**Floor-standing six-axis robot arm for 1,000 kg loads**

**Who and why**
- Car-body and concrete-goods plants move one-tonne loads with a hoist and two people.
- They want an arm that takes the load from conveyor to pallet or fixture and runs unattended.

**What it must do**
- Carry 1,000 kg with the wrist level. The load's centre lies up to 750 mm in front of the tool face and 300 mm to one side.
- Reach: the wrist's upright axis at least 3.7 m from the centre of the base.
- At 3 m out, bring the centre of the tool face anywhere from 0.4 to 2.5 m above the floor.
- Turn ±140° on its base at 40°/s. Turn the load ±110° and trim its tilt ±8°.
- Return to a taught point within 0.5 mm.
- Move one full load a minute, two shifts a day, in a dusty hall at 0 to 40 °C.

**What it must fit**
- Tools: sixteen M16 on a 370 mm circle, a 200 mm H7 recess and two 12 mm dowels. They need air at 6 bar and 24 V, 2 A.
- Supply: a separate three-phase 200 V servo cabinet.
- Floor: base and sockets inside a 2 m square; at most 11 t.
- Fence: nothing sweeps more than 1.7 m behind the turning axis.

**Safety and service**
- ISO 10218-1. The arm holds its load when power fails and has solid ends of travel.
- Any motor is changed within a shift, with the arm left standing.

**Volume, cost, maker**
- 40 a year.
- Works cost at most €160,000 without the cabinet.
- Made by a heavy-machine builder with its own foundry. The longest machine table takes 2,440 mm, and the foundry pours no iron wall over 60 mm.

The designer's answer:

## What one tonne asks at full stretch

The payload weighs 9.81 kN. From the elbow, its centre can lie 1.83 m (forearm) + 0.46 + 0.455 + 0.75 = 3.49 m out, which is 34 kN m before the arm's own weight. With the load turned about 14°, its 300 mm to one side adds another 0.04 m. From the swing axis it lies 4.125 + 0.455 + 0.75 = 5.33 m out, or 52 kN m of tilt.

I take these as the working cases:

- static hold at full stretch, wrist level
- the same with a drive at peak torque
- a runaway into the end stops at full speed

## Keeping weight off the elbow

| Choice | Alternative | Why it loses |
|---|---|---|
| Elbow driven from the frame by crank and rod, with counterweights on the crank | Motor and reducer at the elbow | The payload alone asks 34 kN m; the 554 mm reducer is rated at 32.4 |
| Gas springs on the shoulder | A counterweight there too | The springs' 26.6 kN m would need 2.7 t at 1 m, taking 9 t past the 11 t limit |
| Pitch drive on the elbow axis, with a rod to the wrist | Pitch drive at the wrist | Its 190 kg at 1.83 m adds 3.4 kN m to an elbow with 0.9 to spare |
| Slewing ring under the frame | The swing reducer's own main bearings | A 570 mm unit allows about 45 kN m (estimate); the payload alone tilts it with 52 |
| Sand castings | Welded frames | Patterns are paid once; welding, stress relief and straightening recur on every arm |

The lower arm is 1,400 mm, the forearm 1,800 mm with a 315 mm rise. With the lower arm 85° forward and the forearm 15° down, axis 5 is 450 + 1,395 + 1,820 + 460 = 4,125 mm out.

The crank and the forearm's tail are 760 mm. With the arm 45° back, the tail sweeps 1.46 m behind the swing axis. A 1,000 mm tail would sweep 1.69 m and leave almost nothing for overrun.

## Six drives, two motor sizes

The cost aim decides this: one type of 11 kW motor serves axes 1 to 4, one type of 3 kW motor serves axes 5 and 6, and shoulder and elbow use the same type of reducer. All reducers are cycloidal, for low play and high peak torque. Needs that include the arm's own weight are estimates.

| Axis | Needs, kN m | Rated / peak, kN m | Limit of the rating |
|---|---|---|---|
| Swing | acceleration only | 13.9 / 25 | reducer |
| Shoulder | 28 | 32.4 / 50 | reducer |
| Elbow | 31.5 | 32.4 / 50 | reducer |
| Pitch | 20.4 | 21 / 27 | reducer |
| Yaw, wrist level | no weight | 6.7 / 12.3 | motor: 14.3 N m × 93/19 × 113 × 0.85 |
| Roll | 9.81 × 0.3 = 2.9 | 3.45 / 6.3 | reducer |

**Shoulder.** About 3.5 t hangs on the elbow at 1.4 m, 48 kN m; the arm adds 7. Four springs of 25 kN pull on a 0.266 m lever and take off 26.6. Without them the joint would exceed even the reducer's peak.

**Swing.** The loaded arm has an inertia of about 54,000 kg m², so 25 kN m brings it to 45°/s in 1.7 s. The reducer and its centre gear are hollow for the cables.

The ring alone carries the frame. The swing reducer has no main bearings, and its carrier floats 1 mm each way, so two bearings never fight over one axis.

## Rods, crank and pivots

Payload, wrist and forearm together turn the elbow with about 60 kN m. The elbow rod's shortest lever is 0.76 × sin 20° = 0.26 m, so it is pulled with 230 kN. Its I-section keeps about 4,900 mm² beside a clamping hole, where that makes 47 MPa. With the drive at peak torque and the counterweights' 28.5 kN m, the pull is (50 + 28.5) / 0.26 = about 300 kN, or 61 MPa.

The wrist rod sees at most 27 / (0.58 × sin 146°) = 83 kN. In its plain 54 × 72 mm shank that makes 21 MPa. The notch at both rods' clamping holes, and fatigue, must still be worked out before release.

All five link pivots use the same flanged stub caps and 80 × 140 mm taper roller bearings, with a shim under each cap to set the preload.

## Castings cut to suit the shop

- **Forearm:** with its tail it would be about 2.8 m long. Split at the tail it is 2,430 mm and fits the table. Nine M20 and two dowels join the parts.
- **Frame floor:** a spindle would have to reach over a metre down between cheeks 792 mm apart. The floor is therefore a separate turntable, which also holds the swing gears.
- **Yaw gear case:** separate from the wrist carrier, since no spindle gets between the carrier's horns.
- **Counterweights:** they need thick sections, so they are cast steel.
- **Walls:** 48 to 52 mm in lower arm and frame, 28 mm in the forearm.

| Pieces | Material | Process |
|---|---|---|
| Base, turntable, frame, motor plates, arms, crank, rods, lever, pitch mount and gear case, wrist castings, brackets | ductile iron | sand cast, milled, painted |
| Two counterweights and their beam | cast steel | sand cast, seats milled |
| Pivot and elbow caps, journal, balancer pins, pitch shaft, end plugs | 42CrMo4 | turned; fits ground on caps, journal and shaft |
| Cable tubes, elbow sleeve | C45 | turned; the tubes' seal tracks hardened and ground |
| Tool flange, stops, roll dog | C45 | flame-cut, milled or drilled |
| Pinions and wheels | 16MnCr5 | hobbed, case-hardened, ground |
| Swing and pitch gear covers, connector panel, flat covers, cable tray | S235 | laser-cut; gear covers also milled |
| Bent brackets, junction boxes, shims | DC01 | laser-cut, bent where needed |
| Battery board | FR4 | etched, soldered |

Motors, reducers, bearings, seals, gas springs, buffers and connectors are bought.

## Ends of travel

At 45°/s the loaded arm brings 16.6 kJ to the swing stop. Each of its two steel crush boxes takes 17 kJ once and is then replaced. The stop segment sits in notches 10° apart in the base's rim. Urethane blocks take the overrun of the shoulder's rear end (1.8 kJ) and of the elbow's upper end (5 kJ). A runaway drive still pushes: 25 kN m at 0.55 m adds 3 kJ over the present 66 mm of crush, and 4 kJ over 90 mm. With a tenth more for the estimated inertia that makes 22.4 kJ, so each box must take 23 kJ over 90 mm. The blocks must be resized likewise, as must yaw's thin pads, which meet 1 kJ from the payload alone, and the small studs of pitch and roll, each of which takes 30 kN from its drive alone.

## Cables through the joints

Six sockets at the rear of the base feed ten cables. They rise through a 103 mm tube on the swing axis and branch to the swing motor and to a junction box on each side of the frame. The rest run in a 56 mm sleeve through the lower arm and loop over the elbow. The wrist harness goes on inside the forearm to a terminal box. Leads for roll and tool pass down the hollow yaw reducer. A sealed battery board keeps all six encoders' positions when power is off.

## Building and servicing it

1. Fit ring and swing reducer to the base. Set the reducer's case true to the ring with a dial gauge, then tighten it.
2. Add turntable, swing gears, cable tube, frame and swing motor.
3. Hang lower arm and crank between the cheeks. Push both reducers in from outside, then add motor plates and motors.
4. Hang the forearm with its pitch reducer. Add elbow cap and bearing, pitch gears and motor, then elbow rod, wrist and wrist rod.
5. Bolt on stops, beam and counterweights. Fit the gas springs uncharged, then charge them.
6. Draw in the harness, grease, anchor, and set the zeros with pins.

Each motor comes off with four screws and its plugs. An axis that bears weight must first be propped, because the brake leaves with the motor. Shoulder, elbow and pitch need bolt-on locks that hold both ways, still to be sized, since an empty arm pushes upward.

## Check against the brief

| Target | Verdict |
|---|---|
| 1,000 kg at 750 mm, 300 mm aside | Drive torques not yet shown to suffice: elbow and pitch have only 3% spare on estimated weights. Their needs must be worked out again from weighed parts; if these are heavier, the elbow needs more counterweight and pitch a larger reducer; the reducers' tilt ratings and the whole load path are to be tested |
| Reach 3.7 m | Met: 4.125 m |
| 0.4 to 2.5 m high at 3 m out | Met with the wrist level: the links reach from the floor to 3.0 m; at the bottom the floor limits the wrist first |
| ±140°, ±110°, ±8° | Met: ±160°, ±125°, ±10° |
| Swing 40°/s | Met: 45°/s |
| Return within 0.5 mm | To be tested |
| One load a minute, two shifts, dusty hall | Four 60° moves a minute average 0.7 rpm; shoulder and elbow are rated at 3 rpm. Even at the loaded elbow's 16°/s the moves take 15 s, plus starts and stops. Life and sealing to be tested. 0 to 40 °C isn't shown: the heat in motors and reducers, and the gas springs' force in the cold, have to be worked out |
| Tool face, air, 24 V | Tool face and 24 V met; the air line's joint in the wrist's terminal box is still to be chosen |
| Three-phase 200 V | Met |
| 2 m square | Met: foot 1.3 m square, sockets 0.85 m from the axis |
| 11 t | 9 t planned; the castings may bring it to 9.6 t. To be weighed |
| 1.7 m behind the axis | Met: 1.46 m |
| ISO 10218-1 | Every axis has a spring brake and end stops. The brakes hold 70 N m × 750 = 52.5 kN m at shoulder and elbow, 42 at pitch and 11.9 at roll, all above the needs, but the stops need stronger buffers; conformity to be tested |
| Motor change within a shift | Not before the locks are made; then to be tested |
| €160,000 | Not costed; shared motors, reducers and pivots, and sand castings, serve it |
| Table 2,440 mm; iron walls 60 mm | Length met. Walls missed in places: the crank's web and hub are cast 62 to 74 mm thick, the base's corner pads 66 mm, the tail joint's flanges 67 and 68 mm, the forearm's side walls at the elbow 71 mm, the balancer brackets' middle lugs 61 mm, the lower arm's near ear 66 mm over its bore, the wrist rod's necks up to 80 mm, and the frame's rear stop horn and the turntable's stop dog are thick lumps too; to be settled with the foundry. Crank and wrist rod must be cast in steel, pads, flanges, lugs, ear and side walls thinned to 60 mm as cast, horn and dog bolted on in steel; the thinner flanges, ear and side walls must be checked against the elbow rod's 300 kN |

Trade-offs I accept, except the wrist limit and the thin pads, which stay open:

- Under full load the elbow lifts at only about 16°/s.
- With the load at 750 mm, yaw's motor holds it only up to about 30° of upward pitch. From there it moves on peak torque up to about 70°; beyond that only its brake holds the load. The controller must keep a loaded wrist below 30°; the brief asks only for level.
- An empty arm is over-balanced by up to 12 kN m (estimate).
- The thin pads on the shoulder and elbow stop blocks take about 0.3 kJ, so blocks and horns are inspected after a crash at speed. Deep blocks, sized for a full-speed crash, must replace them, as a broken horn drops the load; this may cost some travel.

## Not yet fit to swing a tonne

The buffers, locks, wrist limit, recast pieces and air joint called for above aren't yet in the model that follows. All five hold up its release, as do the calculations and tests still open above.

design.py (build123d, millimetres) builds the pieces and their assembly, and ends with product, the parts list, where each made piece names the folder of its shop programs. Its other words: bodies: what moves as one, the first standing still; joins: how the copies of a body hold; joints: a tree, each at 0 in the pose drawn; loops: pins that close a linkage; couples: gears, screws, belts and cables; springs: their two ends; cables: drawn only; order: each copy with the way it comes from, and how far; show: about six seconds of the product at work; stands: false if it is held, hung or bolted down; mounted: what a wall, door or bench holds; yearly: how many are made in a year; spec: the ratings, loads, sizes and flows of such a product; drives: what moves each axis; tools: tool points with their payload. Part 1 of 5:

FILE: design.py
"""Six-axis parallel-link robot for loads of 1000 kg. The arm points to -x; the near side is -y."""
import math
from collections import namedtuple
from functools import cache

from build123d import *


# ---------------------------------------------------------------- axes and links
SHOULDER_OUT, SHOULDER_UP = 450, 1255
ARM = 1400  # shoulder to elbow, and the elbow rod
CRANK, ROD_Y = 760, -260  # the crank and the forearm's tail; the plane of the rod between them
FOREARM, FOREARM_UP = 1800, 315  # elbow to wrist pivot
WRIST_ROD = math.hypot(FOREARM, FOREARM_UP)
LEVER, LEVER_LEAN = 580, 24  # the pitch lever, and the horn of the wrist carrier
HORN = (-LEVER * math.sin(math.radians(LEVER_LEAN)), LEVER * math.cos(math.radians(LEVER_LEAN)))
YAW_OUT = 460
ROLL_DOWN, FLANGE_OUT = 250, 455
ARM_LEAN, FOREARM_DROOP = 15, 5
PITCH_RANGE, ROLL_RANGE = (-10, 90), 10
SHOULDER_RANGE, ELBOW_RANGE = (-85, 45), (-90, 45)

# ---------------------------------------------------------------- shop sizes
STOCK = 4  # on cast faces and bores that are machined
WALL, FOREARM_WALL = 48, 28  # hollow castings
GAP = 5  # between an eye and its fork
PLAY = 0.08  # comes off a spigot that slides into its H7 seat
FIT, LARGE_FIT = 0.03, 0.05  # comes off a ground pilot, journal or pin that slides home (H7/g6); off the 180 mm pilots
PRESS = 0.03  # interference of a bearing ring or pin in its seat
SHIM = 1  # chosen from 0.5 to 1.5 at assembly
BUSH, GROMMET = 72, 40  # cored holes for the cable bushes; holes for the grommets
TOOLING = 9  # through holes by which a casting is screwed to the table
PITCH = {3: 0.5, 4: 0.7, 5: 0.8, 6: 1, 8: 1.25, 10: 1.5, 12: 1.75, 16: 2, 20: 2.5, 24: 3, 30: 3.5}  # ISO 261
CLEAR = {3: 3.4, 4: 4.5, 5: 5.5, 6: 6.6, 8: 9, 10: 11, 12: 13.5, 16: 17.5, 20: 22, 30: 33}  # ISO 273

# ---------------------------------------------------------------- bought units
Bolts = namedtuple("Bolts", "pcd count size")
Reducer = namedtuple("Reducer", "od body length front back case carrier output spigot bore ratio")  # front, back: its flange, from the output face
Motor = namedtuple("Motor", "frame flange stator brake encoder spigot bolts shaft shaft_length key end_screw plug nose rated fastest holds")  # nose: how far the encoder's socket stands out
Pivot = namedtuple("Pivot", "cap bolts pilot bore od width seal")
Gears = namedtuple("Gears", "module pinion wheel width")
SWING_RV = Reducer(570, 490, 220, 60, 100, Bolts(530, 16, 16), 420, Bolts(310, 16, 16), 220, 170, 115)  # has no main bearings: the slewing ring alone carries the frame
SWING_FLOAT = 1  # its carrier stands clear of its case by this, all round and both ways along the axis
SWING_PLAY = 0.4  # comes off its case, which is set true to the slewing ring and not located by the base
ARM_RV = Reducer(554, 484, 193, 145, 185, Bolts(524, 20, 16), 440, Bolts(370, 16, 20), 280, 72, 750)
PITCH_RV = Reducer(430, 370, 206, 174, 204, Bolts(402, 20, 12), 320, Bolts(160, 12, 20), 110, 72, 150)
WRIST_RV = Reducer(370, 320, 130, 20, 45, Bolts(346, 12, 10), 276, Bolts(240, 12, 12), 160, 112, 87)
YAW_RV = WRIST_RV._replace(od=410, body=360, length=160, case=Bolts(386, 16, 10), carrier=320, output=Bolts(240, 18, 12), ratio=113)
YAW_SCREW_ROWS, YAW_SCREW_STEP = (60, 180, 300), 18  # its output screws stand in three rows between the crankshafts, clear of the pinion
SWING_TUBE_SEAL, WRIST_TUBE_SEAL = (115, 140, 12), (75, 95, 10)  # ISO 6194, on the cable tubes
FLOOR_SEALS = {SWING_RV: SWING_TUBE_SEAL, YAW_RV: WRIST_TUBE_SEAL}  # an upright reducer has it in a hub of its lid, under the centre gear, so that the floor holds the grease
SPIGOT = 8  # height of the pilots on reducers
MAIN_MOTOR = Motor(180, 20, 208, 254, 288, 114.3, Bolts(200, 4, 12), 42, 80, (12, 8, 50, 5), 16, 40, 120, 54, 5000, 70)
WRIST_MOTOR = Motor(145, 14, 125, 172, 212, 110, Bolts(165, 4, 8), 24, 55, (8, 7, 32, 4), 10, 28, 52, 14.3, 6000, 28)
COLLAR = 10  # motor flange to the shoulder of its shaft
LINK_PIVOT = Pivot(180, Bolts(154, 8, 10), 100, 80, 140, 28.25, 13)  # ISO 355 bearing 30216
ELBOW_PIVOT = Pivot(265, Bolts(236, 10, 12), 180, 160, 220, 38, 15)  # ISO 355 bearing 32932
SWING_GEARS, PITCH_GEARS, WRIST_GEARS = Gears(4, 24, 72, 40), Gears(4, 24, 96, 40), Gears(2.5, 19, 93, 25)
SWING_OFFSET, PITCH_OFFSET, WRIST_OFFSET = (g.module * (g.pinion + g.wheel) / 2 for g in (SWING_GEARS, PITCH_GEARS, WRIST_GEARS))
SWING_HUB, WRIST_HUB = Bolts(150, 6, 8), Bolts(98, 6, 6)  # in the ends of the centre gears
SLEW_OD, SLEW_RACE, SLEW_BORE, SLEW_OUTER, SLEW_INNER = 950, 790, 620, Bolts(885, 24, 20), Bolts(690, 24, 20)
RING_OD, RING_RACE, RING_BORE, RING_WIDTH, RING_OUTER, RING_INNER = 380, 297, 210, 40, Bolts(350, 16, 12), Bolts(240, 16, 12)

# ---------------------------------------------------------------- faces that several pieces share
FOOT, FOOT_TOP, BASE_TOP, TABLE_Z, TABLE_T = 1300, 45, 335, 430, 35
DECK = TABLE_Z - SWING_RV.back  # the floor of the recess that centres the slewing ring
PANEL_X, PANEL_Z = 815, 83
WELL_TOP, GEAR_COVER_T = 125, 20  # over the turntable's underside
CHEEK_IN, CHEEK_OUT, BARREL_R, SILL = 396, 570, 290, 878
HUB_Y = CHEEK_OUT - ARM_RV.back  # the output faces of the two arm reducers
PLATE_RIM, PLATE_T, MOTOR_SEAT, MOTOR_WELL, WELL_FLOOR = 25, 50, 4, 258, 28
BOX_X, BOX_Y, BOX_Z, BOARD_X = -178, 562, 757, 50  # the junction boxes, and the battery case in the near one
EYE, EAR, CAP_T, EYE_R, EAR_R = 65, 55, 14, 98, 105  # EYE: half an eye's width
FORK = EYE + GAP + EAR
NOSE = 150  # half the forearm's width at the wrist pivot
WRIST_FORK = NOSE + GAP + EAR
LEG_Y, FORK_IN, FORK_OUT, FAR_EAR = 300, 260, 400, 450  # the lower arm's faces
MOUNT_IN, MOUNT_SEAT, MOUNT_OUT = 57, 220, 252  # the pitch mount's faces
CASE_TOP = 180
FOREARM_SIDE = 224
HEEL_R, HEEL_Y, HEEL_ANGLE = 1135, -160, 11  # the radial face under the crank that ends the travel of axis 3
SILL_BUFFER_D, SILL_BUFFER_H, PAD_HOLES = 125, 100, [(-25, 0), (25, 0)]
SPRING_LOW, SPRING_HIGH = (-105, 245), (-197, 1015)  # balancer pins: from the shoulder, and on the lower arm
SPRING_Y, SPRING_EYE, BRACKET_OUT, WING_Y = (690, 825), 80, 895, 563
WRIST_FLOOR, WRIST_WHEEL_Z, WRIST_WELL, WRIST_MOTOR_Z = 22, 38, 72, 132  # over the yaw reducer's output face
FLANGE_T = 45
ROLL_FACE = FLANGE_OUT - FLANGE_T
ROLL_MOTOR_X = ROLL_FACE - WRIST_RV.length - WRIST_MOTOR_Z
COVER_W, COVER_H = 215, 160
COVER_HOLES = [(i * x, j * y) for x, y in ((32, 68), (90, 28)) for i in (-1, 1) for j in (-1, 1)]


# ================================================================ places
def on(point, normal, along=(1, 0, 0)):
    """A place on a face, its z pointing out of the metal."""
    return Plane(point, along, normal).location


def level(z, way=1, x=0, y=0):
    return on((x, y, z), (0, 0, way))


def side(y, x=0, z=0):
    return on((x, y, z), (0, math.copysign(1, y), 0))


def end(x, way, y=0, z=0):
    return on((x, y, z), (way, 0, 0), (0, way, 0))


def radial(r, degrees, z):
    """A place on a wall round the z axis."""
    return Rot(0, 0, degrees) * end(r, 1, z=z)


def circle(at, bolts, start=None):
    """The places of a bolt circle; it straddles the x axis unless start gives the first angle."""
    step = 360 / bolts.count
    return [at * Rot(0, 0, (step / 2 if start is None else start) + k * step) * Pos(bolts.pcd / 2, 0) for k in range(bolts.count)]


def arc(at, radius, angles):
    return [at * Rot(0, 0, a) * Pos(radius, 0) for a in angles]


def output_screws(at, rv):
    """The places of the screws in a reducer's output face."""
    if rv != YAW_RV:
        return circle(at, rv.output)
    count = rv.output.count // len(YAW_SCREW_ROWS)
    return arc(at, rv.output.pcd / 2, [row + YAW_SCREW_STEP * (k - (count - 1) / 2) for row in YAW_SCREW_ROWS for k in range(count)])


def spots(at, points):
    return [at * Pos(*p) for p in points]


def corners(w, h):
    return [(-w / 2, -h / 2), (w / 2, -h / 2), (w / 2, h / 2), (-w / 2, h / 2)]


def lifted(places, dz):
    return [at * Pos(0, 0, dz) for at in places]


def polar(r, degrees):
    return r * math.cos(math.radians(degrees)), r * math.sin(math.radians(degrees))


FLIP, QUARTERS = Rot(180, 0, 0), (0, 90, 180, 270)
ON_Z, UNDER_Z = (Align.CENTER, Align.CENTER, Align.MIN), (Align.CENTER, Align.CENTER, Align.MAX)
CUT, KEEP = Mode.SUBTRACT, Mode.INTERSECT


# ================================================================ bodies that the castings are built from
def outline(points):
    """A polygon through (u, v) or (u, v, corner radius)."""
    with BuildSketch() as sketch:
        Polygon(*[p[:2] for p in points], align=None)
        for u, v, r in (p for p in points if len(p) == 3):
            fillet(sketch.vertices().sort_by_distance((u, v, 0))[0], r)
    return sketch.sketch


def slab(profile, y0, y1, edge=0):
    """An outline in x and z, from y0 to y1, its rims rounded."""
    with BuildPart() as body:
        extrude(Plane.XZ.offset(-y0) * outline(profile), y1 - y0, dir=(0, 1, 0))
        if edge:
            flats = body.faces().filter_by(Axis.Y)
            fillet([e for f in flats for e in f.edges()], edge)
    return body.part


def drum(at, radius, length, edge=0):
    """A round boss or core that runs back from the face at."""
    with BuildPart() as body:
        with Locations(at):
            Cylinder(radius, length, align=UNDER_Z)
        if edge:
            fillet(body.edges().filter_by(GeomType.CIRCLE), edge)
    return body.part


def pad(at, w, h, length, corner, edge=0):
    """An oblong boss or core that runs back from the face at."""
    with BuildPart() as body:
        with BuildSketch(Plane(at)):
            RectangleRounded(w, h, corner)
        extrude(amount=-length)
        if edge:
            fillet([e for f in body.faces().filter_by(Plane(at)) for e in f.edges()], edge)
    return body.part


def flowing(axis, rows, wall=0, ruled=False):
    """A loft through rounded oblongs (place along the axis, u0, u1, v0, v1, radius, radius at u1); with wall, the core inside it.
    u and v are y and z along X, z and x along Y, x and y along Z."""
    plane = {"X": Plane.YZ, "Y": Plane.ZX, "Z": Plane.XY}[axis]
    sections = []
    for at, u0, u1, v0, v1, *radii in rows:
        r0, r1 = max(radii[0] - wall, 8), max(radii[-1] - wall, 8)
        u0, u1, v0, v1 = u0 + wall, u1 - wall, v0 + wall, v1 - wall
        sections.append(plane.offset(at) * outline([(u0, v0, r0), (u1, v0, r1), (u1, v1, r1), (u0, v1, r0)]))
    with BuildPart() as body:
        loft(sections, ruled=ruled)
    return body.part


def spun(profile):
    """A body of revolution about z through (radius, z) or (radius, z, corner radius)."""
    with BuildPart() as body:
        revolve(Plane.XZ * outline(profile), Axis.Z)
    return body.part


def sector(r0, r1, a0, a1, corner):
    """A piece of a ring between two angles, its corners rounded."""
    with BuildSketch() as sketch:
        with BuildLine():
            for r in (r0, r1):
                ThreePointArc(polar(r, a0), polar(r, (a0 + a1) / 2), polar(r, a1))
            for a in (a0, a1):
                Line(polar(r0, a), polar(r1, a))
        make_face()
        fillet(sketch.vertices(), corner)
    return sketch.sketch


def pear(r0, r1, distance, z0, z1):
    """Two circles, at the origin and along +x, with their tangents, from z0 to z1."""
    angle = math.degrees(math.acos((r0 - r1) / distance))
    (ax, ay), (bx, by) = polar(r0, angle), polar(r1, angle)
    with BuildPart() as body:
        with BuildSketch(Plane.XY.offset(z0)):
            with BuildLine():
                ThreePointArc((ax, ay), (-r0, 0), (ax, -ay))
                Line((ax, -ay), (distance + bx, -by))
                ThreePointArc((distance + bx, -by), (distance + r1, 0), (distance + bx, by))
                Line((distance + bx, by), (ax, ay))
            make_face()
        extrude(amount=z1 - z0)
    return body.part


# ================================================================ machined features: each starts at its places and runs into the metal
Seat = namedtuple("Seat", "name at d depth core lead island", defaults=(0, 0, False))  # round; core: what is open already, or stays if island
Flat = namedtuple("Flat", "name at w h depth corner cored", defaults=(10, False))  # cored: only its walls have stock
Drill = namedtuple("Drill", "name at d depth tap thread pitch ream", defaults=(0, 0, 0, False))
Bore = namedtuple("Bore", "name at d depth")  # drilled and ground in line
Spot = namedtuple("Spot", "name at d depth")  # a screw's seat, sunk by a flat-bottomed drill


def faced(name, at, d, core=0, stock=STOCK, island=False):
    return Seat(name, lifted(at, stock + 0.5), d, stock + 0.5, core, 0, island)


def skimmed(name, at, w, h, stock=STOCK, corner=10):
    return Flat(name, lifted(at, stock + 0.5), w, h, stock + 0.5, corner)


def bored(name, at, d, depth):
    return Seat(name, at, d, depth, d - 2 * STOCK, 1)


def tapped(name, at, size, thread, pitch=0, depth=0):
    pitch = pitch or PITCH[size]
    return Drill(name, at, round(size - pitch + 0.01, 1), depth or thread + 3 * pitch, size, thread, pitch)


def cleared(name, at, size, depth):
    return Drill(name, at, CLEAR[size], depth + 1)


def dowelled(name, at, d=12, depth=18):
    return Drill(name, at, d, depth, ream=True)


def pinned(name, at):
    """For the hardened dowels that carry a joint's shear."""
    return dowelled(name, at, 20, 23)


def located(at, depth=14):
    """For the two dowels of a gear cover, which fix the centre distance of its gears"""
    return dowelled("cover dowels", at, 8, depth)


def zeroed(at, d, depth):
    """One of the two reamed holes that a setting pin passes when their axis stands at its zero."""
    return dowelled("zero pin", at, d, depth)


def greased(at, depth):
    return tapped("grease ports", at, 10, 11, 1, depth)  # M10x1: nipples DIN 71412, vent plugs DIN 906


def tooling(at, depth):
    return Drill("tooling holes", at, TOOLING, depth)


def sunk(at, d=15):
    """Keeps the heads of the tooling screws under a face that is milled."""
    return Drill("tooling counterbores", lifted(at, STOCK + 1), d, STOCK + 6)


def cutter(cut):
    """The metal that one feature takes away."""
    if isinstance(cut, Flat):
        return pad(Location(), cut.w, cut.h, cut.depth, cut.corner)
    r, z = cut.d / 2, -cut.depth
    if isinstance(cut, Seat):
        inner = cut.core / 2 if cut.island else 0
        mouth = [(r + cut.lead, 0), (r, -cut.lead)] if cut.lead else [(r, 0)]
        return spun([(inner, 0), *mouth, (r, z), (inner, z)])
    if isinstance(cut, (Bore, Spot)):
        return spun([(0, 0), (r, 0), (r, z), (0, z)])
    mouth = [(cut.tap / 2, 0), (cut.tap / 2, -cut.thread), (r, -cut.thread)] if cut.tap else [(r, 0)]
    return spun([(0, 0), *mouth, (r, z), (0, z - 0.3 * cut.d)])


def machine(cuts):
    """Takes the features out of the piece that is being built."""
    tools = [(cutter(cut), cut.at) for cut in cuts]
    add([at * tool for tool, places in tools for at in places], mode=CUT)


def seat_depth(pivot):
    return pivot.seal + 2 + pivot.width


def eye_cuts(faces, pivot=LINK_PIVOT, boss=EYE_R):
    """An eye's face, and the N7 seat of its bearing and seal."""
    return [faced("eye face", faces, 2 * boss + 4, pivot.od - 20), Seat("bearing seat", faces, pivot.od - PRESS, seat_depth(pivot), pivot.od - 14, 1)]


def ear_cuts(faces, pivot=LINK_PIVOT, depth=EAR + 1):
    """An ear's face, H7 bore and threads for its cap."""
    return [faced("cap face", faces, pivot.cap + 8, pivot.pilot - 2 * STOCK), bored("cap bore", faces, pivot.pilot, depth),
            tapped("cap screws", [p for f in faces for p in circle(f, pivot.bolts)], pivot.bolts.size, 2 * pivot.bolts.size)]


def both(y, x=0, z=0, middle=0):
    return [Pos(0, middle) * side(way * y, x, z) for way in (-1, 1)]


# ================================================================ base
RIM_R, NOTCHES, NOTCH_W, NOTCH_DEPTH = 595, 36, 44, 18
ANCHORS = arc(level(FOOT_TOP), 720, [45 + 90 * k + 5.5 * i for k in range(4) for i in range(-2, 3)])
CORNER_TOP, LEVELLING_THREAD = 62, 45
LEVELLING = arc(level(CORNER_TOP), 850, (45, 135, 225, 315))
PANEL_AT = end(PANEL_X, 1, z=PANEL_Z)
PANEL_HOLES = [(x, y) for x in (-190, 0, 190) for y in (-68, 68)]
STOP_AT, STOP_R, STOP_HOLES = level(BASE_TOP) * Rot(0, 0, 180), 550, [polar(r, a) for r in (528, 572) for a in (-4.5, 4.5)]
SWING_ZERO = 10  # the angle of the zero pin
TUNNEL_H, TUNNEL_WALL, RIB_X = 160, 28, 670  # the counterweight passes over the tunnel
TUNNEL_CLAMP_AT, TUNNEL_CLAMP_HOLES = end(RIB_X, 1, z=PANEL_Z), [(-110, -38), (110, -38)]
GREASE_ANGLES, GREASE_WALL = (270, 180), 80  # the swing reducer is filled on the near side and drained at the front
BASE_PORTS = [radial(505, a, 240) for a in GREASE_ANGLES]
HOSE_PORTS = [at * FLIP for at in lifted(BASE_PORTS, -GREASE_WALL)]
BASE_EARTH = TUNNEL_CLAMP_AT * Pos(-148, -38) * Rot(0, 0, 90)
BASE_CUTS = [
    skimmed("sole", [level(0, -1)], FOOT + 24, FOOT + 24),
    faced("rim", [level(BASE_TOP)], 2 * RIM_R + 4, SLEW_OD - 20),
    Seat("slewing ring seat", [level(BASE_TOP)], SLEW_OD, BASE_TOP - DECK, SWING_RV.body - 20, 1),
    bored("reducer seat", [level(DECK)], SWING_RV.body, 54),
    faced("anchor seats", ANCHORS, 62, stock=3),
    cleared("anchor holes", ANCHORS, 30, FOOT_TOP),
    tapped("levelling holes", LEVELLING, 24, LEVELLING_THREAD, depth=CORNER_TOP + 1),
    Drill("levelling reliefs", [at * FLIP for at in lifted(LEVELLING, -CORNER_TOP)], 25, CORNER_TOP - LEVELLING_THREAD + 2 * PITCH[24]),  # the tap runs out, and the screw passes on to the floor
    tapped("slewing ring screws", circle(level(DECK), SLEW_OUTER), 20, 36),
    tapped("reducer screws", circle(level(DECK), SWING_RV.case), 16, 34),
    tapped("stop screws", spots(STOP_AT, STOP_HOLES), 16, 24),
    zeroed(arc(level(BASE_TOP - NOTCH_DEPTH), STOP_R, [SWING_ZERO]), 16, 23),
    tapped("cable clamp screws", spots(TUNNEL_CLAMP_AT, TUNNEL_CLAMP_HOLES), 6, 14),
    tapped("panel screws", spots(PANEL_AT, PANEL_HOLES), 6, 14),
    greased(BASE_PORTS + HOSE_PORTS, GREASE_WALL / 2 + 2),
    tapped("earth screw", [BASE_EARTH], 6, 14),
    tooling(spots(level(70), corners(1240, 700)), 80),
    sunk(spots(level(0, -1), corners(1240, 700)), 24),
]


@cache
def base_casting():
    with BuildPart() as part:
        add(pad(level(CORNER_TOP), FOOT, FOOT, CORNER_TOP + STOCK, 60))
        add(spun([(0, FOOT_TOP + 3), (775, FOOT_TOP + 3), (800, 70), (0, 70)]), mode=CUT)  # leaves the four corner pads
        add(spun([(0, 40), (645, 40), (645, 50), (520, 110, 190), (495, 262, 10), (470, 268), (470, 295), (RIM_R, 295, 8), (RIM_R, BASE_TOP + STOCK), (0, BASE_TOP + STOCK)]))
        rib = slab([(440, 20), (690, 20), (640, 130, 300), (500, 262, 30), (440, 262)], -26, 26, 18)
        with PolarLocations(0, 4, 45):
            add(rib)
        low, high = PANEL_Z - TUNNEL_H / 2, PANEL_Z + TUNNEL_H / 2
        add(slab([(400, low), (PANEL_X, low), (PANEL_X, high), (565, high, 40), (490, 245), (400, 245)], -215, 215, 12))  # cable tunnel
        add(spun([(0, -10), (560, -10), (560, 35), (468, 90, 150), (442, 235), (400, 277), (0, 277)]), mode=CUT)
        add([drum(at, 14, 35, 2) for at in BASE_PORTS + HOSE_PORTS])
        low, high = low + TUNNEL_WALL, high - TUNNEL_WALL
        add(slab([(335, low), (PANEL_X + 30, low), (PANEL_X + 30, high), (540, high, 60), (470, 208, 30), (335, 208)], -175, 175, 18), mode=CUT)
        add(pad(TUNNEL_CLAMP_AT * Pos(0, -46), 380, 34, 30, 4))  # rib for the cable clamp
        add([drum(level(BASE_TOP + 10), SWING_RV.body / 2 - STOCK, 100), drum(level(DECK + STOCK, -1), SLEW_OD / 2 - STOCK, 20)], mode=CUT)
        notch = pad(level(BASE_TOP + 10, x=570), 150, NOTCH_W, NOTCH_DEPTH + 10, 8)
        with PolarLocations(0, NOTCHES):
            add(notch, mode=CUT)
    return part.part


@cache
def make_base():
    with BuildPart() as part:
        add(base_casting())
        machine(BASE_CUTS)
    return part.part


# ================================================================ turntable: the frame's floor as a casting of its own
TABLE_R, WELL_R, WELL_LOBE, WELL_RIM = 505, 180, 70, 30
WELL_HOLES = [polar(WELL_R + WELL_RIM / 2, a) for a in (65, 110, 157, -65, -110, -157)] + [(165, 122), (165, -122)]
WELL_DOWELS = [polar(WELL_R + WELL_RIM / 2, a) for a in (76, -122)]
DOG_H, DOG_L = 75, 80  # the dog that meets the swing stop
DOG_PROFILE = [(-38, 4), (-12, -DOG_H, 6), (12, -DOG_H, 6), (38, 4)]
DOG_LUG_TOP, DOG_LUG_T, DOG_LUG_HALF = 48, 54, 20
DOG_LUG = [(450, 8), (480, 8), (486, DOG_LUG_TOP - DOG_LUG_T), (RIM_R, DOG_LUG_TOP - DOG_LUG_T), (RIM_R, DOG_LUG_TOP - 16), (RIM_R - 16, DOG_LUG_TOP), (528, DOG_LUG_TOP), (520, TABLE_T - 1), (450, TABLE_T - 1)]
TABLE_PLUGS = arc(level(TABLE_T - 2), 270, (60, 140, 220, 300))  # they close the tooling holes
FRAME_DOWELS = arc(level(TABLE_T), 420, (90, 270))
TURNTABLE_CUTS = [
    Seat("slewing ring spigot", [level(-SPIGOT - 1, -1)], SLEW_RACE - 6, SPIGOT + 1, SLEW_BORE - PLAY, island=True),
    faced("reducer face", [level(0, -1)], SLEW_BORE - 36, SWING_RV.spigot - 20),
    bored("reducer pilot", [level(0, -1)], SWING_RV.spigot, TABLE_T + STOCK + 1),
    faced("frame seat", [level(TABLE_T)], 2 * TABLE_R + 4, 624, island=True),
    faced("well floor", [level(TABLE_T)], 342, SWING_RV.spigot - 20),
    skimmed("well rim", [level(WELL_TOP, x=40)], 530, 450),
    cleared("slewing ring screws", circle(level(TABLE_T), SLEW_INNER), 20, TABLE_T),
    cleared("reducer screws", circle(level(TABLE_T), SWING_RV.output), 16, TABLE_T),
    tapped("cover screws", spots(level(WELL_TOP), WELL_HOLES), 8, 18),
    dowelled("frame dowels", FRAME_DOWELS),
    located(spots(level(WELL_TOP), WELL_DOWELS)),
    zeroed(arc(level(DOG_LUG_TOP), STOP_R, [SWING_ZERO - 90]), 16, DOG_LUG_T + 1),
    greased(TABLE_PLUGS, 20),
    tooling(lifted(TABLE_PLUGS, 27), 70),
    sunk([at * FLIP for at in lifted(TABLE_PLUGS, 2 - TABLE_T)], 24),
]


@cache
def turntable_casting():
    with BuildPart() as part:
        top, spigot = TABLE_T + STOCK, SLEW_BORE / 2 + STOCK
        add(spun([(0, -STOCK), (spigot - 21, -STOCK), (spigot - 18, -SPIGOT), (spigot, -SPIGOT), (spigot, -STOCK), (SLEW_RACE / 2 - 6, -STOCK), (SLEW_RACE / 2 - 4, 3), (TABLE_R, 3, 6), (TABLE_R, top),
                  (318, top), (314, TABLE_T - 2), (170, TABLE_T - 2), (169, top), (0, top)]))
        revolve(Rot(0, 0, -90 - DOG_LUG_HALF) * (Plane.XZ * outline(DOG_LUG)), Axis.Z, 2 * DOG_LUG_HALF)  # lug for the dog
        add(slab(DOG_PROFILE, -STOP_R - DOG_L / 2, DOG_L / 2 - STOP_R))
        add(pear(WELL_R + WELL_RIM, WELL_LOBE + WELL_RIM, SWING_OFFSET, 20, WELL_TOP + STOCK) - pear(WELL_R, WELL_LOBE, SWING_OFFSET, 0, 200))  # gear well
        add(drum(level(60), SWING_RV.spigot / 2 - STOCK, 80), mode=CUT)
    return part.part


@cache
def make_turntable():
    with BuildPart() as part:
        add(turntable_casting())
        machine(TURNTABLE_CUTS)
    return part.part


# ================================================================ turning frame
FRAME_Z = TABLE_Z + TABLE_T
FRAME_FLANGE, REAR_SILL, REAR_GAP = 35, 540, 416
CHEEK_BLEND = 45  # where the cheeks' rear edges, which the load pulls on, run into the sill
FRAME_ROWS = [  # z, front, rear, sides, front and rear radius
    (FRAME_Z - STOCK, -494, 494, -494, 494, 485, 485), (620, -504, 470, -540, 540, 300, 515), (870, -520, 420, -556, 556, 120, 535),
    (1090, -520, 275, -558, 558, 90, 520), (1330, -520, 20, -558, 558, 70, 400)]
CHEEKS = both(CHEEK_OUT, -SHOULDER_OUT, SHOULDER_UP)
BOXES = both(BOX_Y, BOX_X, BOX_Z)
BOX_HOLES, CABLE_WAY_X = corners(262, 160), 60
BATTERY_CASE_HOLES = corners(60, 164)
LIFT_BOSSES = [p for box in BOXES for p in spots(box, corners(398, 197))]  # a transport bracket is bolted to each four
SHOULDER_ZERO = polar(330, 146)
CLAMP_AT, CLAMP_HOLES = level(SILL, x=-462, y=70), [(0, -50), (0, 50)]
FRONT_HORN = [(*polar(364, 197), 11), (*polar(356, 205), 20), polar(280, 222), polar(240, 197)]  # on the far cheek, the end stops of axis 2
REAR_REST = Pos(359, CHEEK_IN + 32, 182) * Rot(0, -42, 0)  # the seat of the rear horn's buffer
REAR_HORN = [(-130, 0), (62, 0, 11), (62, -48, 20), (-140, -190), (-220, -90)]
SILL_REST = Pos(-SHOULDER_OUT, HEEL_Y, SHOULDER_UP) * Rot(0, ELBOW_RANGE[1] - HEEL_ANGLE, 0) * Pos(HEEL_R, 0, -SILL_BUFFER_H - GAP)  # the seat of the buffer of axis 3
FRAME_FLOOR = faced("screw seat", [level(FRAME_Z + FRAME_FLANGE)], SLEW_INNER.pcd + 34, 632)
FRAME_CUTS = [
    faced("sole", [level(FRAME_Z, -1)], 1010, 620),
    FRAME_FLOOR,
    cleared("slewing ring screws", circle(level(FRAME_Z, -1), SLEW_INNER), 20, FRAME_FLANGE),
    dowelled("turntable dowels", arc(level(FRAME_Z, -1), 420, (0, 180))),
    faced("cheek face", CHEEKS, 2 * BARREL_R + 4, ARM_RV.od - 20),
    faced("reducer flange seat", lifted(CHEEKS, ARM_RV.front - ARM_RV.back), ARM_RV.od - 2 * STOCK - 1, ARM_RV.body - 2 * STOCK),
    bored("reducer flange recess", CHEEKS, ARM_RV.od + 1, ARM_RV.back - ARM_RV.front),
    bored("reducer seat", lifted(CHEEKS, ARM_RV.front - ARM_RV.back), ARM_RV.body, 27),
    tapped("reducer screws", [p for c in lifted(CHEEKS, ARM_RV.front - ARM_RV.back) for p in circle(c, ARM_RV.case)], 16, 38),
    tapped("box screws", [p for b in BOXES for p in spots(b, BOX_HOLES)], 6, 14),
    tapped("battery case screws", spots(BOXES[0] * Pos(BOARD_X, 0), BATTERY_CASE_HOLES), 4, 10),
    tapped("shoulder buffer screws", spots(Pos(-SHOULDER_OUT, 0, SHOULDER_UP) * REAR_REST, PAD_HOLES), 6, 14),
    tapped("sill buffer stud", [SILL_REST], 16, 28),
    faced("transport bosses", LIFT_BOSSES, 62),
    tapped("transport bracket screws", LIFT_BOSSES, 24, 44),
    zeroed([Pos(-SHOULDER_OUT, 0, SHOULDER_UP) * side(545, *SHOULDER_ZERO)], 16, 58),
    tapped("limit switch screws", arc(on((-SHOULDER_OUT, CHEEK_IN, SHOULDER_UP), (0, -1, 0)), 265, (126, 144)), 10, 16),
    tapped("harness clamp screws", spots(CLAMP_AT, CLAMP_HOLES), 6, 14),
    tooling(arc(level(FRAME_Z + 60), 378, range(0, 360, 15)), 70),
    sunk(arc(level(FRAME_Z, -1), 378, range(0, 360, 15)), 30),
    tooling(spots(BOXES[1], [(-80, -70), (-80, 70), (55, -80), (55, 80)]), 2 * BOX_Y + 1),
]


@cache
def frame_core():
    """The tub, and the hollow of each cheek"""
    with BuildPart() as core:
        add(flowing("Z", FRAME_ROWS, WALL + 4))
        add(pad(end(900, 1, z=1400), 2 * (CHEEK_IN + WALL), 850, 1800, 30), mode=CUT)
        add([slab([(-420, 800), (-535, 930), (-650, 1100), (-400, 1100)], way * (CHEEK_IN + WALL - 4), way * 490) for way in (-1, 1)])
        add(drum(side(700, -SHOULDER_OUT, SHOULDER_UP) * Rot(0, 0, -90), BARREL_R - 5, 1400), mode=CUT)
        add(drum(level(FRAME_Z + FRAME_FLANGE + STOCK), 600, 100), mode=CUT)
        add(drum(level(1500), 900, 265), mode=CUT)
        add(pad(level(SILL + 20, x=-490), 120, 560, 45, 20), mode=CUT)  # ledge behind the sill
    return core.part


@cache
def frame_casting():
    with BuildPart() as part:
        add(flowing("Z", FRAME_ROWS))
        add(slab([(-800, 400), (700, 400), (700, 880), (300, 880, 150), (-190, 1325), (-800, 1325)], -700, 700), mode=KEEP)
        for way in (-1, 1):
            chin = [(-400, 700), (-560, 900, 200), (-700, 1110), (-300, 1200), (-300, 700)]
            add(slab(chin, way * (CHEEK_IN - 60), way * 525, 30))
        add(drum(side(CHEEK_OUT + STOCK, -SHOULDER_OUT, SHOULDER_UP), BARREL_R, 2 * (CHEEK_OUT + STOCK), 12))
        with Locations((-SHOULDER_OUT, 0, SHOULDER_UP)):
            add([slab(FRONT_HORN, CHEEK_IN - 20, 468, 10), slab(FRONT_HORN, 488, 545, 10), REAR_REST * slab(REAR_HORN, -52, 35, 3)])
            add(slab([polar(275, 160), (*polar(378, 146), 26), polar(275, 128)], 488, 545, 6))  # lug for the zero pin
        add([pad(box, 310, 215, 100, 20) for box in BOXES] + [drum(boss, 30, 150, 4) for boss in lifted(LIFT_BOSSES, STOCK)])
        add(frame_core(), mode=CUT)
        add(pad(end(900, 1, z=SILL + 500), 2 * CHEEK_IN, 1000, 1800, 130), mode=CUT)  # between the cheeks
        add(drum(side(-CHEEK_IN, -SHOULDER_OUT, SHOULDER_UP), 392, 112), mode=CUT)  # room for the crank's buffer
        add(pad(end(900, 1, z=REAR_SILL + 500), 2 * REAR_GAP, 1000, 925, 40), mode=CUT)  # the crank dips in at the rear
        add(slab([(70, REAR_SILL + 2, CHEEK_BLEND), (700, REAR_SILL + 2), (700, 1300), (420, 1300), (352, 880, 700)], -700, 700), mode=CUT)  # and so do the weights' necks
        add(drum(SILL_REST * Pos(0, 0, -3) * FLIP, 0.68 * SILL_BUFFER_D, SILL_BUFFER_H), mode=CUT)  # room for the buffer to bulge
        add(drum(SILL_REST, SILL_BUFFER_D / 2 + 1, 120) & spun([(388, FRAME_Z + 8), (600, FRAME_Z + 8), (600, 600), (388, 600)]))
        add(drum(level(FRAME_Z + 10, x=400, y=HEEL_Y), 32, 30, 6), mode=CUT)  # cores out the buffer's boss
        for cheek, box in zip(CHEEKS, BOXES):
            flange, body = ARM_RV.od / 2 - STOCK, ARM_RV.body / 2
            add(cheek * spun([(0, 10), (flange, 10), (flange, -36), (body - STOCK, -36), (body - STOCK, -65), (body + 3, -65), (body + 3, -250), (0, -250)]), mode=CUT)
            add(drum(box * Pos(math.copysign(CABLE_WAY_X, box.position.Y), 0, 1), 35, 130), mode=CUT)  # cable way
        add(drum(level(FRAME_Z + 50), 316, 100), mode=CUT)
    return part.part


@cache
def make_frame():
    with BuildPart() as part:
        add(frame_casting())
        machine(FRAME_CUTS)
    return part.part


# ================================================================ motor plate: closes an arm reducer, and carries its motor and a balancer bracket
PLATE_R, PLATE_TOOLING = ARM_RV.od / 2 + 2, (18, 144, 252, 288)
BRACKET_HOLES = [(x, y) for x in (-112, 112) for y in (114, 148)]
BRACKET_DOWELS, PLATE_PORTS = [(-70, 152), (70, 152)], [(-130, -130), (170, 40)]
MOTOR_PLATE_CUTS = [
    faced("joint face", [level(0, -1)], 2 * PLATE_R + 4, ARM_RV.body - 30, island=True),
    Seat("reducer pilot", [level(0, -1)], ARM_RV.body, SPIGOT + 1, ARM_RV.body - 70, 1, island=True),
    faced("bracket face", [level(PLATE_T)], 450, MOTOR_WELL - 10),
    faced("motor face", [level(MOTOR_SEAT)], MOTOR_WELL - 4, 100),
    faced("screw seat", [level(PLATE_RIM)], 2 * PLATE_R + 4, ARM_RV.case.pcd - 30, island=True),
    bored("motor pilot", [level(MOTOR_SEAT)], MAIN_MOTOR.spigot, 12),
    cleared("reducer screws", circle(level(PLATE_RIM), ARM_RV.case), 16, PLATE_RIM),
    tapped("motor screws", circle(level(MOTOR_SEAT), MAIN_MOTOR.bolts), 12, 18),
    tapped("bracket screws", spots(level(PLATE_T), BRACKET_HOLES), 16, 22),
    pinned("bracket dowels", spots(level(PLATE_T), BRACKET_DOWELS)),
    greased(spots(level(PLATE_T), PLATE_PORTS), 45),
    tooling(arc(level(40), ARM_RV.case.pcd / 2, PLATE_TOOLING), 50),
    sunk([at for top in arc(level(PLATE_RIM), ARM_RV.case.pcd / 2, PLATE_TOOLING) for at in (top, top * Pos(0, 0, -PLATE_RIM) * FLIP)]),
]


@cache
def motor_plate_casting():
    with BuildPart() as part:
        bore, well, pilot, floor = MAIN_MOTOR.spigot / 2 - STOCK, MOTOR_WELL / 2, ARM_RV.body / 2 - STOCK, MOTOR_SEAT - WELL_FLOOR
        add(spun([(bore, MOTOR_SEAT - 10), (62, MOTOR_SEAT - 10), (72, floor), (well + 22, floor, 8), (well + 22, 14, 4), (pilot - 26, 14), (pilot - 19, 5), (pilot, 5), (pilot, -STOCK), (PLATE_R, -STOCK),
                  (PLATE_R, PLATE_RIM + STOCK), (pilot + 8, PLATE_RIM + STOCK), (pilot - 4, PLATE_RIM + 7), (218, PLATE_T + STOCK), (well, PLATE_T + STOCK), (well, MOTOR_SEAT + STOCK), (bore, MOTOR_SEAT + STOCK)]))
    return part.part


@cache
def make_motor_plate():
    with BuildPart() as part:
        add(motor_plate_casting())
        machine(MOTOR_PLATE_CUTS)
    return part.part


# ================================================================ lower arm: origin on the shoulder, z along the arm
ARM_ROWS = [  # z, front, rear, sides, front and rear radius
    (-20, -205, 130, -290, 290, 45, 60), (110, -282, 112, -290, 290, 50, 70), (250, -322, 100, -290, 290, 55, 75), (470, -350, 98, -292, 292, 60, 80), (660, -338, 96, -308, 308, 65, 95),
    (850, -298, 115, -358, 358, 65, 100), (1000, -255, 118, -388, 388, 55, 75), (1150, -215, 104, -395, 395, 45, 52), (1290, -185, 112, -395, 395, 40, 45)]
WING_ROWS = [(270, 560, 1240, -300, 20, 110), (345, 720, 1235, -288, -10, 95), (420, 890, 1220, -290, -55, 55), (490, 1005, 1200, -295, -85, 30), (WING_Y + STOCK, 1070, 1185, -299, -95, 15)]
WINGS = [on((SPRING_HIGH[0], way * WING_Y, SPRING_HIGH[1]), (0, way, 0), (-way, 0, 0)) for way in (-1, 1)]
WING_HOLES = [(x, y) for x in (-76, 76) for y in (75, 108, 141)]
ARCH_NEAR, ARCH_FAR, ARCH_TOP = -160, 200, 105
SHOULDER_STOP_AT = side(-345, -215, 310)  # the near block ends the crank's travel against the arm both ways
SHOULDER_STOPS = [SHOULDER_STOP_AT, Rot(0, -38, 0) * Rot(0, 0, 180) * SHOULDER_STOP_AT]  # the far one meets the frame's horns
SHOULDER_STOP_OUTLINE = [(-92, 18, 8), (0, -90, 8), (106, -26, 8), (92, 70, 8), (48, 88, 8)]
SHOULDER_STOP_HOLES, SHOULDER_STOP_DOWELS = [(-52, 10), (2, -52), (28, 48), (50, -12)], [(-14, 6), (56, 22)]
FAR_PAD_AT, FAR_PAD_W, FAR_PAD_H, FAR_EAR_BORE = side(338, -215, 290), 170, 110, 316
BOSS_WALL = 20  # round the hollows behind the bosses, and under the far ear's bore
ARM_EXIT, ARM_EARTH = side(-386, 10, 1090), side(-400, 15, 1180)
LEG_NIPPLE = on((0, ARCH_NEAR, 0), (0, 1, 0))
WING_DOWELS = [(-42, 108), (42, 108)]
EAR_PROFILE = [(-170, 1195), (-222, 1240, 30), (-150, ARM + 110, 110), (30, ARM + 170, 130), (140, ARM + 85, 60), (156, ARM + 21, 18), (222, ARM + 26, 18), (222, ARM - 50, 40), (85, 1195)]  # its horn meets the elbow stop
EAR_POCKETS = ([(-188, 1262, 14), (-146, 1432, 10), (-120, 1428, 10), (-116, 1325, 60), (-55, 1268, 6)],
               [(55, 1268, 6), (112, 1325, 60), (122, 1388, 12), (190, 1368, 14), (100, 1262, 14)])  # they leave a hub round the elbow cap's pilot
ARM_COVERS = [on((x, 0, z), (1, 0, 0), (0, 0, 1)) for x, z in ((107, 450), (126, 900))]
LEG_COVER_AT = on((0, ARCH_FAR, 0), (0, -1, 0))
LEG_COVER_HOLES = [(-150, -100), (120, -100), (-150, 0), (120, 0)]
LEG_BOSS = LEG_COVER_AT * Pos(-35, -175, 8)
ELBOW_BORE, ELBOW_ZERO = 114, 150  # the length that bears the elbow cap's pilot; the zero pin's height over it
LOWER_ARM_CUTS = [
    faced("reducer face", [side(HUB_Y)], 474, ARM_RV.spigot - 20),
    bored("reducer pilot", [side(HUB_Y)], ARM_RV.spigot, SPIGOT + 2),
    tapped("reducer screws", circle(side(HUB_Y), ARM_RV.output), 20, 34),
    *eye_cuts([side(-LEG_Y)], ELBOW_PIVOT, 150),
    *ear_cuts([side(-FORK_OUT, z=ARM)], ELBOW_PIVOT, ELBOW_BORE),
    zeroed([side(-FORK_OUT - STOCK, z=ARM + ELBOW_ZERO)], 16, FORK_OUT + STOCK - FORK_IN + 1),
    zeroed([side(338, *SHOULDER_ZERO)], 16, 25),
    tapped("harness clip screws", [LEG_BOSS, LEG_COVER_AT * Pos(-105, -175)], 12, 18),
    Seat("ring bearing seat", [side(FAR_EAR + 2 * STOCK, z=ARM)], RING_OD + 0.2, 2 * STOCK, 300, 1),
    tapped("ring bearing screws", circle(side(FAR_EAR, z=ARM), RING_OUTER), 12, 24),
    skimmed("bracket pads", [w * Pos(0, 108) for w in WINGS], 240, 150),
    tapped("bracket screws", [p for w in WINGS for p in spots(w, WING_HOLES)], 16, 28),
    pinned("bracket dowels", [p for w in WINGS for p in spots(w, WING_DOWELS)]),
    skimmed("stop pads", SHOULDER_STOPS, 230, 196),
    tapped("stop screws", [p for s in SHOULDER_STOPS for p in spots(s, SHOULDER_STOP_HOLES)], 16, 28),
    pinned("stop dowels", [p for s in SHOULDER_STOPS for p in spots(s, SHOULDER_STOP_DOWELS)]),
    greased([LEG_NIPPLE], 42),
    tapped("earth screw", [ARM_EARTH], 6, 14),
    tapped("cover screws", [p for c in ARM_COVERS for p in spots(c, COVER_HOLES)] + spots(LEG_COVER_AT, LEG_COVER_HOLES), 6, 12),
    tooling([side(450, x, z) for x, z in ((10, 258), (-240, 500), (-20, 620), (25, 990))], 900),
]


def fork_gap(grow=0):
    """What lies between the lower arm's two ribs and ears."""
    return slab([(-700, 400 - grow), (-372 + grow, 400 - grow), (-290 + grow, 660, 600), (-85 + grow, 1140 - grow, 50), (400, 1140 - grow), (400, 1800), (-700, 1800)], -FORK_IN - grow, FORK_IN + grow, 20)


def arch(grow=0):
    return pad(end(400, 1, (ARCH_NEAR + ARCH_FAR) / 2, ARCH_TOP - 300), ARCH_FAR - ARCH_NEAR + 2 * grow, 600 + 2 * grow, 900, 85 + grow)


@cache
def lower_arm_core():
    with BuildPart() as core:
        add(flowing("Z", ARM_ROWS, WALL))
        wing = flowing("Y", WING_ROWS, WALL) - pad(side(700, -200, 1000), 600, 800, 185, 20)
        add([wing, wing.mirror(Plane.XZ)])
        add([drum(side(HUB_Y - 52), 205, 150, 15), slab([(-255, 605, 62), (-25, 605, 62), (-25, 780), (-255, 780)], -272, 272)])
        add([fork_gap(WALL), arch(WALL)], mode=CUT)
        with BuildSketch(Plane(SHOULDER_STOP_AT).offset(-52)) as hollow:
            Polygon(*[p[:2] for p in SHOULDER_STOP_OUTLINE], align=None)
            offset(amount=-BOSS_WALL)
            fillet(hollow.vertices(), 15)
        extrude(amount=-70)
        add(pad(FAR_PAD_AT * Pos(0, 0, -WALL), FAR_PAD_W - 2 * BOSS_WALL, FAR_PAD_H - 2 * BOSS_WALL, 70, 15))
        add(pad(SHOULDER_STOPS[1] * Pos(14, 0, -52), 100, 84, 70, 30))
        add(drum(side(-400), 142, 300), mode=CUT)
        add(drum(side(FAR_EAR, z=ARM), FAR_EAR_BORE / 2 + BOSS_WALL, FAR_EAR - FORK_IN), mode=CUT)
        add(pad(level(30, y=-250), 800, 300, 200, 20), mode=CUT)
        add(pad(level(1500), 900, 1300, 262, 20), mode=CUT)
    return core.part


@cache
def lower_arm_casting():
    with BuildPart() as part:
        add(flowing("Z", ARM_ROWS))
        wing = flowing("Y", WING_ROWS)
        add([wing, wing.mirror(Plane.XZ)])
        add(drum(side(HUB_Y + STOCK), 235, HUB_Y + STOCK - ARCH_FAR + 30, 12))  # far leg
        add(drum(side(-LEG_Y - STOCK), 150, LEG_Y + STOCK + ARCH_NEAR + 30, 8))  # near leg
        add(slab(EAR_PROFILE, -FORK_OUT - STOCK, 20 - FORK_IN, 16))  # near ear
        add([drum(side(-FORK_OUT, z=ARM + ELBOW_ZERO), 19, FORK_OUT - FORK_IN + 10), drum(side(338, *SHOULDER_ZERO), 20, 75, 3), drum(LEG_BOSS, 22, 20, 3)])
        add(drum(side(FAR_EAR + 2 * STOCK, z=ARM), 205, FAR_EAR - FORK_IN + 30, 8))  # far ear
        for stop in SHOULDER_STOPS:
            extrude(Plane(stop).offset(STOCK) * outline(SHOULDER_STOP_OUTLINE), -90)
        add([pad(FAR_PAD_AT, FAR_PAD_W, FAR_PAD_H, 90, 25, 12), drum(ARM_EARTH, 24, 30, 3)])
        for cover in ARM_COVERS:
            add(pad(cover, COVER_W + 16, COVER_H + 16, 45, 80))
        for way in (-1, 1):
            add(drum(on((-276, way * 322, 960), (-1, 0, 0.28), (0, 1, 0)), 22, 40, 6))  # datum pads
        add(lower_arm_core(), mode=CUT)
        add([fork_gap(), arch()], mode=CUT)
        add(drum(side(-320), ELBOW_PIVOT.od / 2 - 7, 120), mode=CUT)
        add(drum(side(HUB_Y + 10), ARM_RV.spigot / 2 - STOCK, 24), mode=CUT)
        add(side(-FORK_OUT, z=ARM) * spun([(0, 10), (86, 10), (86, 2 - ELBOW_BORE), (94, 2 - ELBOW_BORE), (94, -150), (0, -150)]), mode=CUT)
        add([slab(pocket, 52 - FORK_OUT, 30 - FORK_IN) for pocket in EAR_POCKETS], mode=CUT)
        add(drum(side(FAR_EAR + 20, z=ARM), FAR_EAR_BORE / 2, 220), mode=CUT)
        add(drum(LEG_COVER_AT * Pos(-15, -52, 5), 60, 65), mode=CUT)
        add(pad(level(ARCH_TOP + 60, x=-110, y=20), 172, 172, 90, 80), mode=CUT)  # the harness comes in
        add(drum(ARM_EXIT * Pos(0, 0, 30), BUSH / 2, 100), mode=CUT)  # and goes out
        add([drum(face, 32, 62) for face in both(FORK_IN + 60, -186, 1062)], mode=CUT)  # core holes in the ribs
        for cover in ARM_COVERS:
            add(pad(cover * Pos(0, 0, 1), COVER_W - 50, COVER_H - 50, 80, 54), mode=CUT)
    return part.part


@cache
def make_lower_arm():
    with BuildPart() as part:
        add(lower_arm_casting())
        machine(LOWER_ARM_CUTS)
    return part.part


# ================================================================ crank and counterweight: origin on the shoulder, x along the crank
CRANK_ROWS = [(120, -381, -319, -195, 195, 14), (310, -381, -317, -160, 146, 14), (560, -381, -139, -124, 108, 14), (700, -381, -139, -120, 108, 14)]
JOURNAL_SINK = 36
WEIGHT_IN, BEAM_SEAT, BEAM_FOOT = ROD_Y - FORK, ROD_Y + FORK, 35  # the outer faces of the crank's two ears; the beam's flange
WEIGHT_HOLES, WEIGHT_DOWELS = [(926, 68), (937, 15), (1023, 198), (1111, 222), (1164, 238)], [(925, 150), (1050, 150)]
BUFFER_ANGLE, BUFFER_POST, BUFFER_H = 213, 64, 46
BUFFER_AT = side(-345, *polar(335, BUFFER_ANGLE))

FOLD_LUG = [polar(230, 44), (*polar(395, 41), 12), (365, 205, 30), (420, 90), (200, 90)]  # meets the stop block's pad
HEEL = [(*polar(HEEL_R - 85, HEEL_ANGLE), 14), (*polar(HEEL_R + 110, HEEL_ANGLE), 14)]
NEAR_EAR = [(620, 60), (840, -88), (935, -38, 40), (1085, 138, 60), (1222, 138, 25), (1205, 368, 45), (840, 245), (620, 125, 20)]
NEAR_EAR_PAD = [(903, -28, 10), (930, -28, 10), (1083, 144, 60), (1212, 144, 16), (1208, 260, 16), (1130, 268), (884, 180, 20)]
BEAM_FLANGE = [(866, 0, 10), (897, 0, 20), (1016, 118, 40), *HEEL, (1290, 256, 14), (1290, 306, 20), (1090, 324, 40), (826, 232, 30), (826, 95, 30)]  # also the far ear
BEAM_HOLES = [(1210, 290), (1125, 297), (1025, 268), (930, 236), (853, 200), (853, 145), (858, 90)]
CRANK_EARS = both(FORK, CRANK, middle=ROD_Y)
CRANK_CUTS = [
    faced("reducer face", [side(-HUB_Y)], 500, ARM_RV.spigot - 20),
    Seat("reducer pilot", [side(-HUB_Y)], ARM_RV.spigot, JOURNAL_SINK, ELBOW_PIVOT.pilot - 20, 1),
    bored("journal bore", [side(JOURNAL_SINK - HUB_Y)], ELBOW_PIVOT.pilot, 46),
    tapped("journal screws", circle(side(JOURNAL_SINK - HUB_Y), ELBOW_PIVOT.bolts), ELBOW_PIVOT.bolts.size, 24),
    tapped("reducer screws", circle(side(-HUB_Y), ARM_RV.output), 20, 34),
    skimmed("weight seat", [side(WEIGHT_IN, 1048, 120)], 345, 315),
    skimmed("beam seat", [on((1058, BEAM_SEAT, 162), (0, 1, 0))], 480, 340),
    *ear_cuts(CRANK_EARS),
    tapped("beam screws", [on((x, BEAM_SEAT, z), (0, 1, 0)) for x, z in BEAM_HOLES], 20, 30),
    tapped("weight screws", [side(WEIGHT_IN, *p) for p in WEIGHT_HOLES], 20, 34, depth=44),
    dowelled("weight dowels", [side(WEIGHT_IN, *p) for p in WEIGHT_DOWELS]),
    Seat("buffer post", lifted([BUFFER_AT], 37), 104, 37, BUFFER_POST, island=True),
    faced("buffer post's end", lifted([BUFFER_AT], 30), BUFFER_POST + 4),
    tapped("buffer screw", lifted([BUFFER_AT], 30), 10, 18),
    tapped("switch cam screws", arc(side(-HUB_Y), 234, (101, 113)) + spots(side(ROD_Y - FORK + 4), [(905, 244), (950, 262)]), 8, 14),
    tooling([side(-400, x, z) for x, z in ((-215, -185), (300, -100), (300, 100), (420, 0), (630, 80))], 400),
]


@cache
def crank_casting():
    with BuildPart() as part:
        add([BUFFER_AT * Rot(0, 0, BUFFER_ANGLE - 195) * pear(40, 80, 150, -46, -1), drum(BUFFER_AT * Pos(0, 0, 30 + STOCK), BUFFER_POST / 2 + STOCK, 50)])  # lug and post for the buffer
        add(drum(side(-320), 222, 30), mode=CUT)
        add([drum(side(-HUB_Y - STOCK), 245, 74, 6), drum(side(-HUB_Y), 125, HUB_Y - LEG_Y - GAP, 4)])
        add(slab(FOLD_LUG, -384, -324, 2))
        add(flowing("X", CRANK_ROWS, ruled=True))
        add(slab([(610, -124, 20), (780, -124, 70), (900, 0, 60), (900, 130, 40), (610, 112, 20)], ROD_Y - FORK + 2, ROD_Y + FORK - 2, 8))
        add([slab(NEAR_EAR, WEIGHT_IN + 4, ROD_Y - EYE, 6), slab(NEAR_EAR_PAD, WEIGHT_IN - STOCK, WEIGHT_IN + 20)])
        add(drum(side(ROD_Y - FORK - STOCK, CRANK), 91, 2 * (FORK + STOCK)))
        add(slab(BEAM_FLANGE, ROD_Y + EYE, BEAM_SEAT + STOCK))
        add(slab([(280, 400), (280, 14, 20), (445, 32, 100), (660, -55), (660, 400)], ROD_Y - 55, ROD_Y + 38, 8), mode=CUT)  # the rod's slot
        add(slab([(380, 200), (380, 26), (560, 36, 90), (650, 130), (650, 200)], ROD_Y, ROD_Y + FORK), mode=CUT)
        add(slab([(645, -200), (1400, -200), (1400, 400), (645, 400)], ROD_Y - EYE - GAP, ROD_Y + EYE + GAP), mode=CUT)
        add(slab([(335, -104, 10), (335, -22, 10), (450, -16, 40), (605, -60, 5), (605, -82, 5)], -330, -130), mode=CUT)
        add(slab([*HEEL, (1208, 288, 20), (1030, 252, 20)], HEEL_Y - SILL_BUFFER_D / 2, ROD_Y + EYE + 2 * GAP))  # widens the heel
        add(side(-HUB_Y) * spun([(0, 10), (136, 10), (136, STOCK - JOURNAL_SINK), (86, STOCK - JOURNAL_SINK), (86, -100), (0, -100)]), mode=CUT)
        add(drum(side(-400, CRANK), LINK_PIVOT.pilot / 2 - STOCK, 300), mode=CUT)
    return part.part


@cache
def make_crank():
    with BuildPart() as part:
        add(crank_casting())
        machine(CRANK_CUTS)
    return part.part


HOOK_IN, WEIGHT_SEAT, WEIGHT_OUT = -615, -645, -900  # the hook passes outside the frame and the base's rim
HOOK_TIP = [(714, -350, 25), (610, -350, 34), (720, -692, 45), (860, -640, 60)]
WEIGHT_ROOT = [(872, 184, 50), (912, -130, 160), *HOOK_TIP, (1515, 44, 70), (1565, 200, 200), (1510, 404, 70)]  # the outline at the crank, before the neck is cut
WEIGHT_FLANK = [(900, 186, 50), (925, -105, 160), *HOOK_TIP, (1238, -246, 120), (1266, 0, 900), (1226, 322, 100)]  # shorter, to keep the swing radius small
NECK_BELOW = [(932, -34, 14), (1075, 122, 110), (1290, 135, 110), (1400, 45, 60)]
UNDER_NECK = [(400, NECK_BELOW[0][1], 90), *NECK_BELOW, (1800, NECK_BELOW[-1][1], 90), (1800, -900, 90), (400, -900, 90)]
OVER_NECK = [(700, 309, 125), (1800, 215, 125), (1800, 700, 125), (700, 700, 125)]
WEIGHT_EDGE, NECK_EDGE, NECK_BLEND, CROWN_BLEND = 30, 12, 80, 120
FRONT_CHANNEL = [(840, -28), (972, -16, 28), (950, 100, 28), (820, 86)]  # for the long screws; both widen outward
TOP_CHANNEL = [(940, 240), (1002, 160, 16), (1204, 222, 22), (1180, 420), (940, 420)]
TIE_SEAT, TIE_HOLES, TIE_POCKET = -445, [(1440, 100), (1455, 175)], [(1400, 66, 32), (1700, 66), (1700, 209), (1428, 209, 32)]  # two more screws into the beam
GROOVE_MIDDLE, GROOVE_END, GROOVE_W, GROOVE_DEPTH = (985, -238), (775, -525), 66, 230  # keeps the hook's section thin enough to pour
LEDGE_EYES, CROWN_EYES = [level(HOOK_TIP[0][1] + 1, 1, 676, y) for y in (-650, -840)], [level(276, 1, 1205, -582), level(290, 1, 1242, -758)]


def weight_plug(way=1):
    return on((888, way * -848, -606), (1, 0, -0.96), (0, 1, 0))


def on_neck(points):
    return [on((x, WEIGHT_IN, z), (0, 1, 0)) for x, z in points]


WEIGHT_CUTS = [
    skimmed("seat", on_neck([(1220, 120)]), 720, 330),
    cleared("screw holes", on_neck(WEIGHT_HOLES), 20, WEIGHT_IN - WEIGHT_SEAT),
    cleared("tie screw holes", on_neck(TIE_HOLES), 20, WEIGHT_IN - TIE_SEAT),
    dowelled("dowels", on_neck(WEIGHT_DOWELS)),
    tapped("lifting holes", [*LEDGE_EYES, *CROWN_EYES, weight_plug()], 20, 34),
]


def across(*sections):
    """A ruled body through (y, outline in x and z)."""
    with BuildPart() as body:
        loft([Plane.XZ.offset(-y) * outline(points) for y, points in sections], ruled=True)
    return body.part


def channel(points, y, growth):
    """A cast way for screws from their seat at y, which widens toward the weight's flank."""
    x0, z0 = (sum(p[k] for p in points) / len(points) for k in (0, 1))
    return across((y, points), (WEIGHT_OUT - 10, [(x0 + growth[0] * (x - x0), z0 + growth[1] * (z - z0), *r) for x, z, *r in points]))


@cache
def weight_casting():
    with BuildPart() as part:
        add(across((WEIGHT_IN + STOCK, WEIGHT_ROOT), (WEIGHT_OUT, WEIGHT_FLANK)))
        fillet(part.faces().sort_by(Axis.Y)[0].edges(), WEIGHT_EDGE)
        for relief in (slab(UNDER_NECK, HOOK_IN, 0, NECK_BLEND), slab(OVER_NECK, HOOK_IN - 15, 0, CROWN_BLEND)):
            whole = part.part
            add(relief, mode=CUT)
            fillet([e for e in new_edges(whole, relief, combined=part.part) if e.center().Y < WEIGHT_IN], NECK_EDGE)
        add([channel(FRONT_CHANNEL, WEIGHT_SEAT, (1.55, 1.05)), channel(TOP_CHANNEL, WEIGHT_SEAT, (1.3, 1.16)), channel(TIE_POCKET, TIE_SEAT, (1.05, 1.1))], mode=CUT)
        add([at * spun([(0, 0), (18, 0), (40, 40), (0, 40)]) for at in (*CROWN_EYES, weight_plug())], mode=CUT)  # flats for the eye bolts
        with BuildSketch(Plane.XZ.offset(-HOOK_IN - NECK_BLEND / 2)):
            SlotCenterPoint(GROOVE_MIDDLE, GROOVE_END, GROOVE_W)
        extrude(amount=GROOVE_DEPTH, taper=3, mode=CUT)
        fillet(part.edges(Select.LAST).group_by(Axis.Y)[0], 16)
    return part.part


@cache
def make_counterweight():
    with BuildPart() as part:
        add(weight_casting())
        machine(WEIGHT_CUTS)
    return part.part
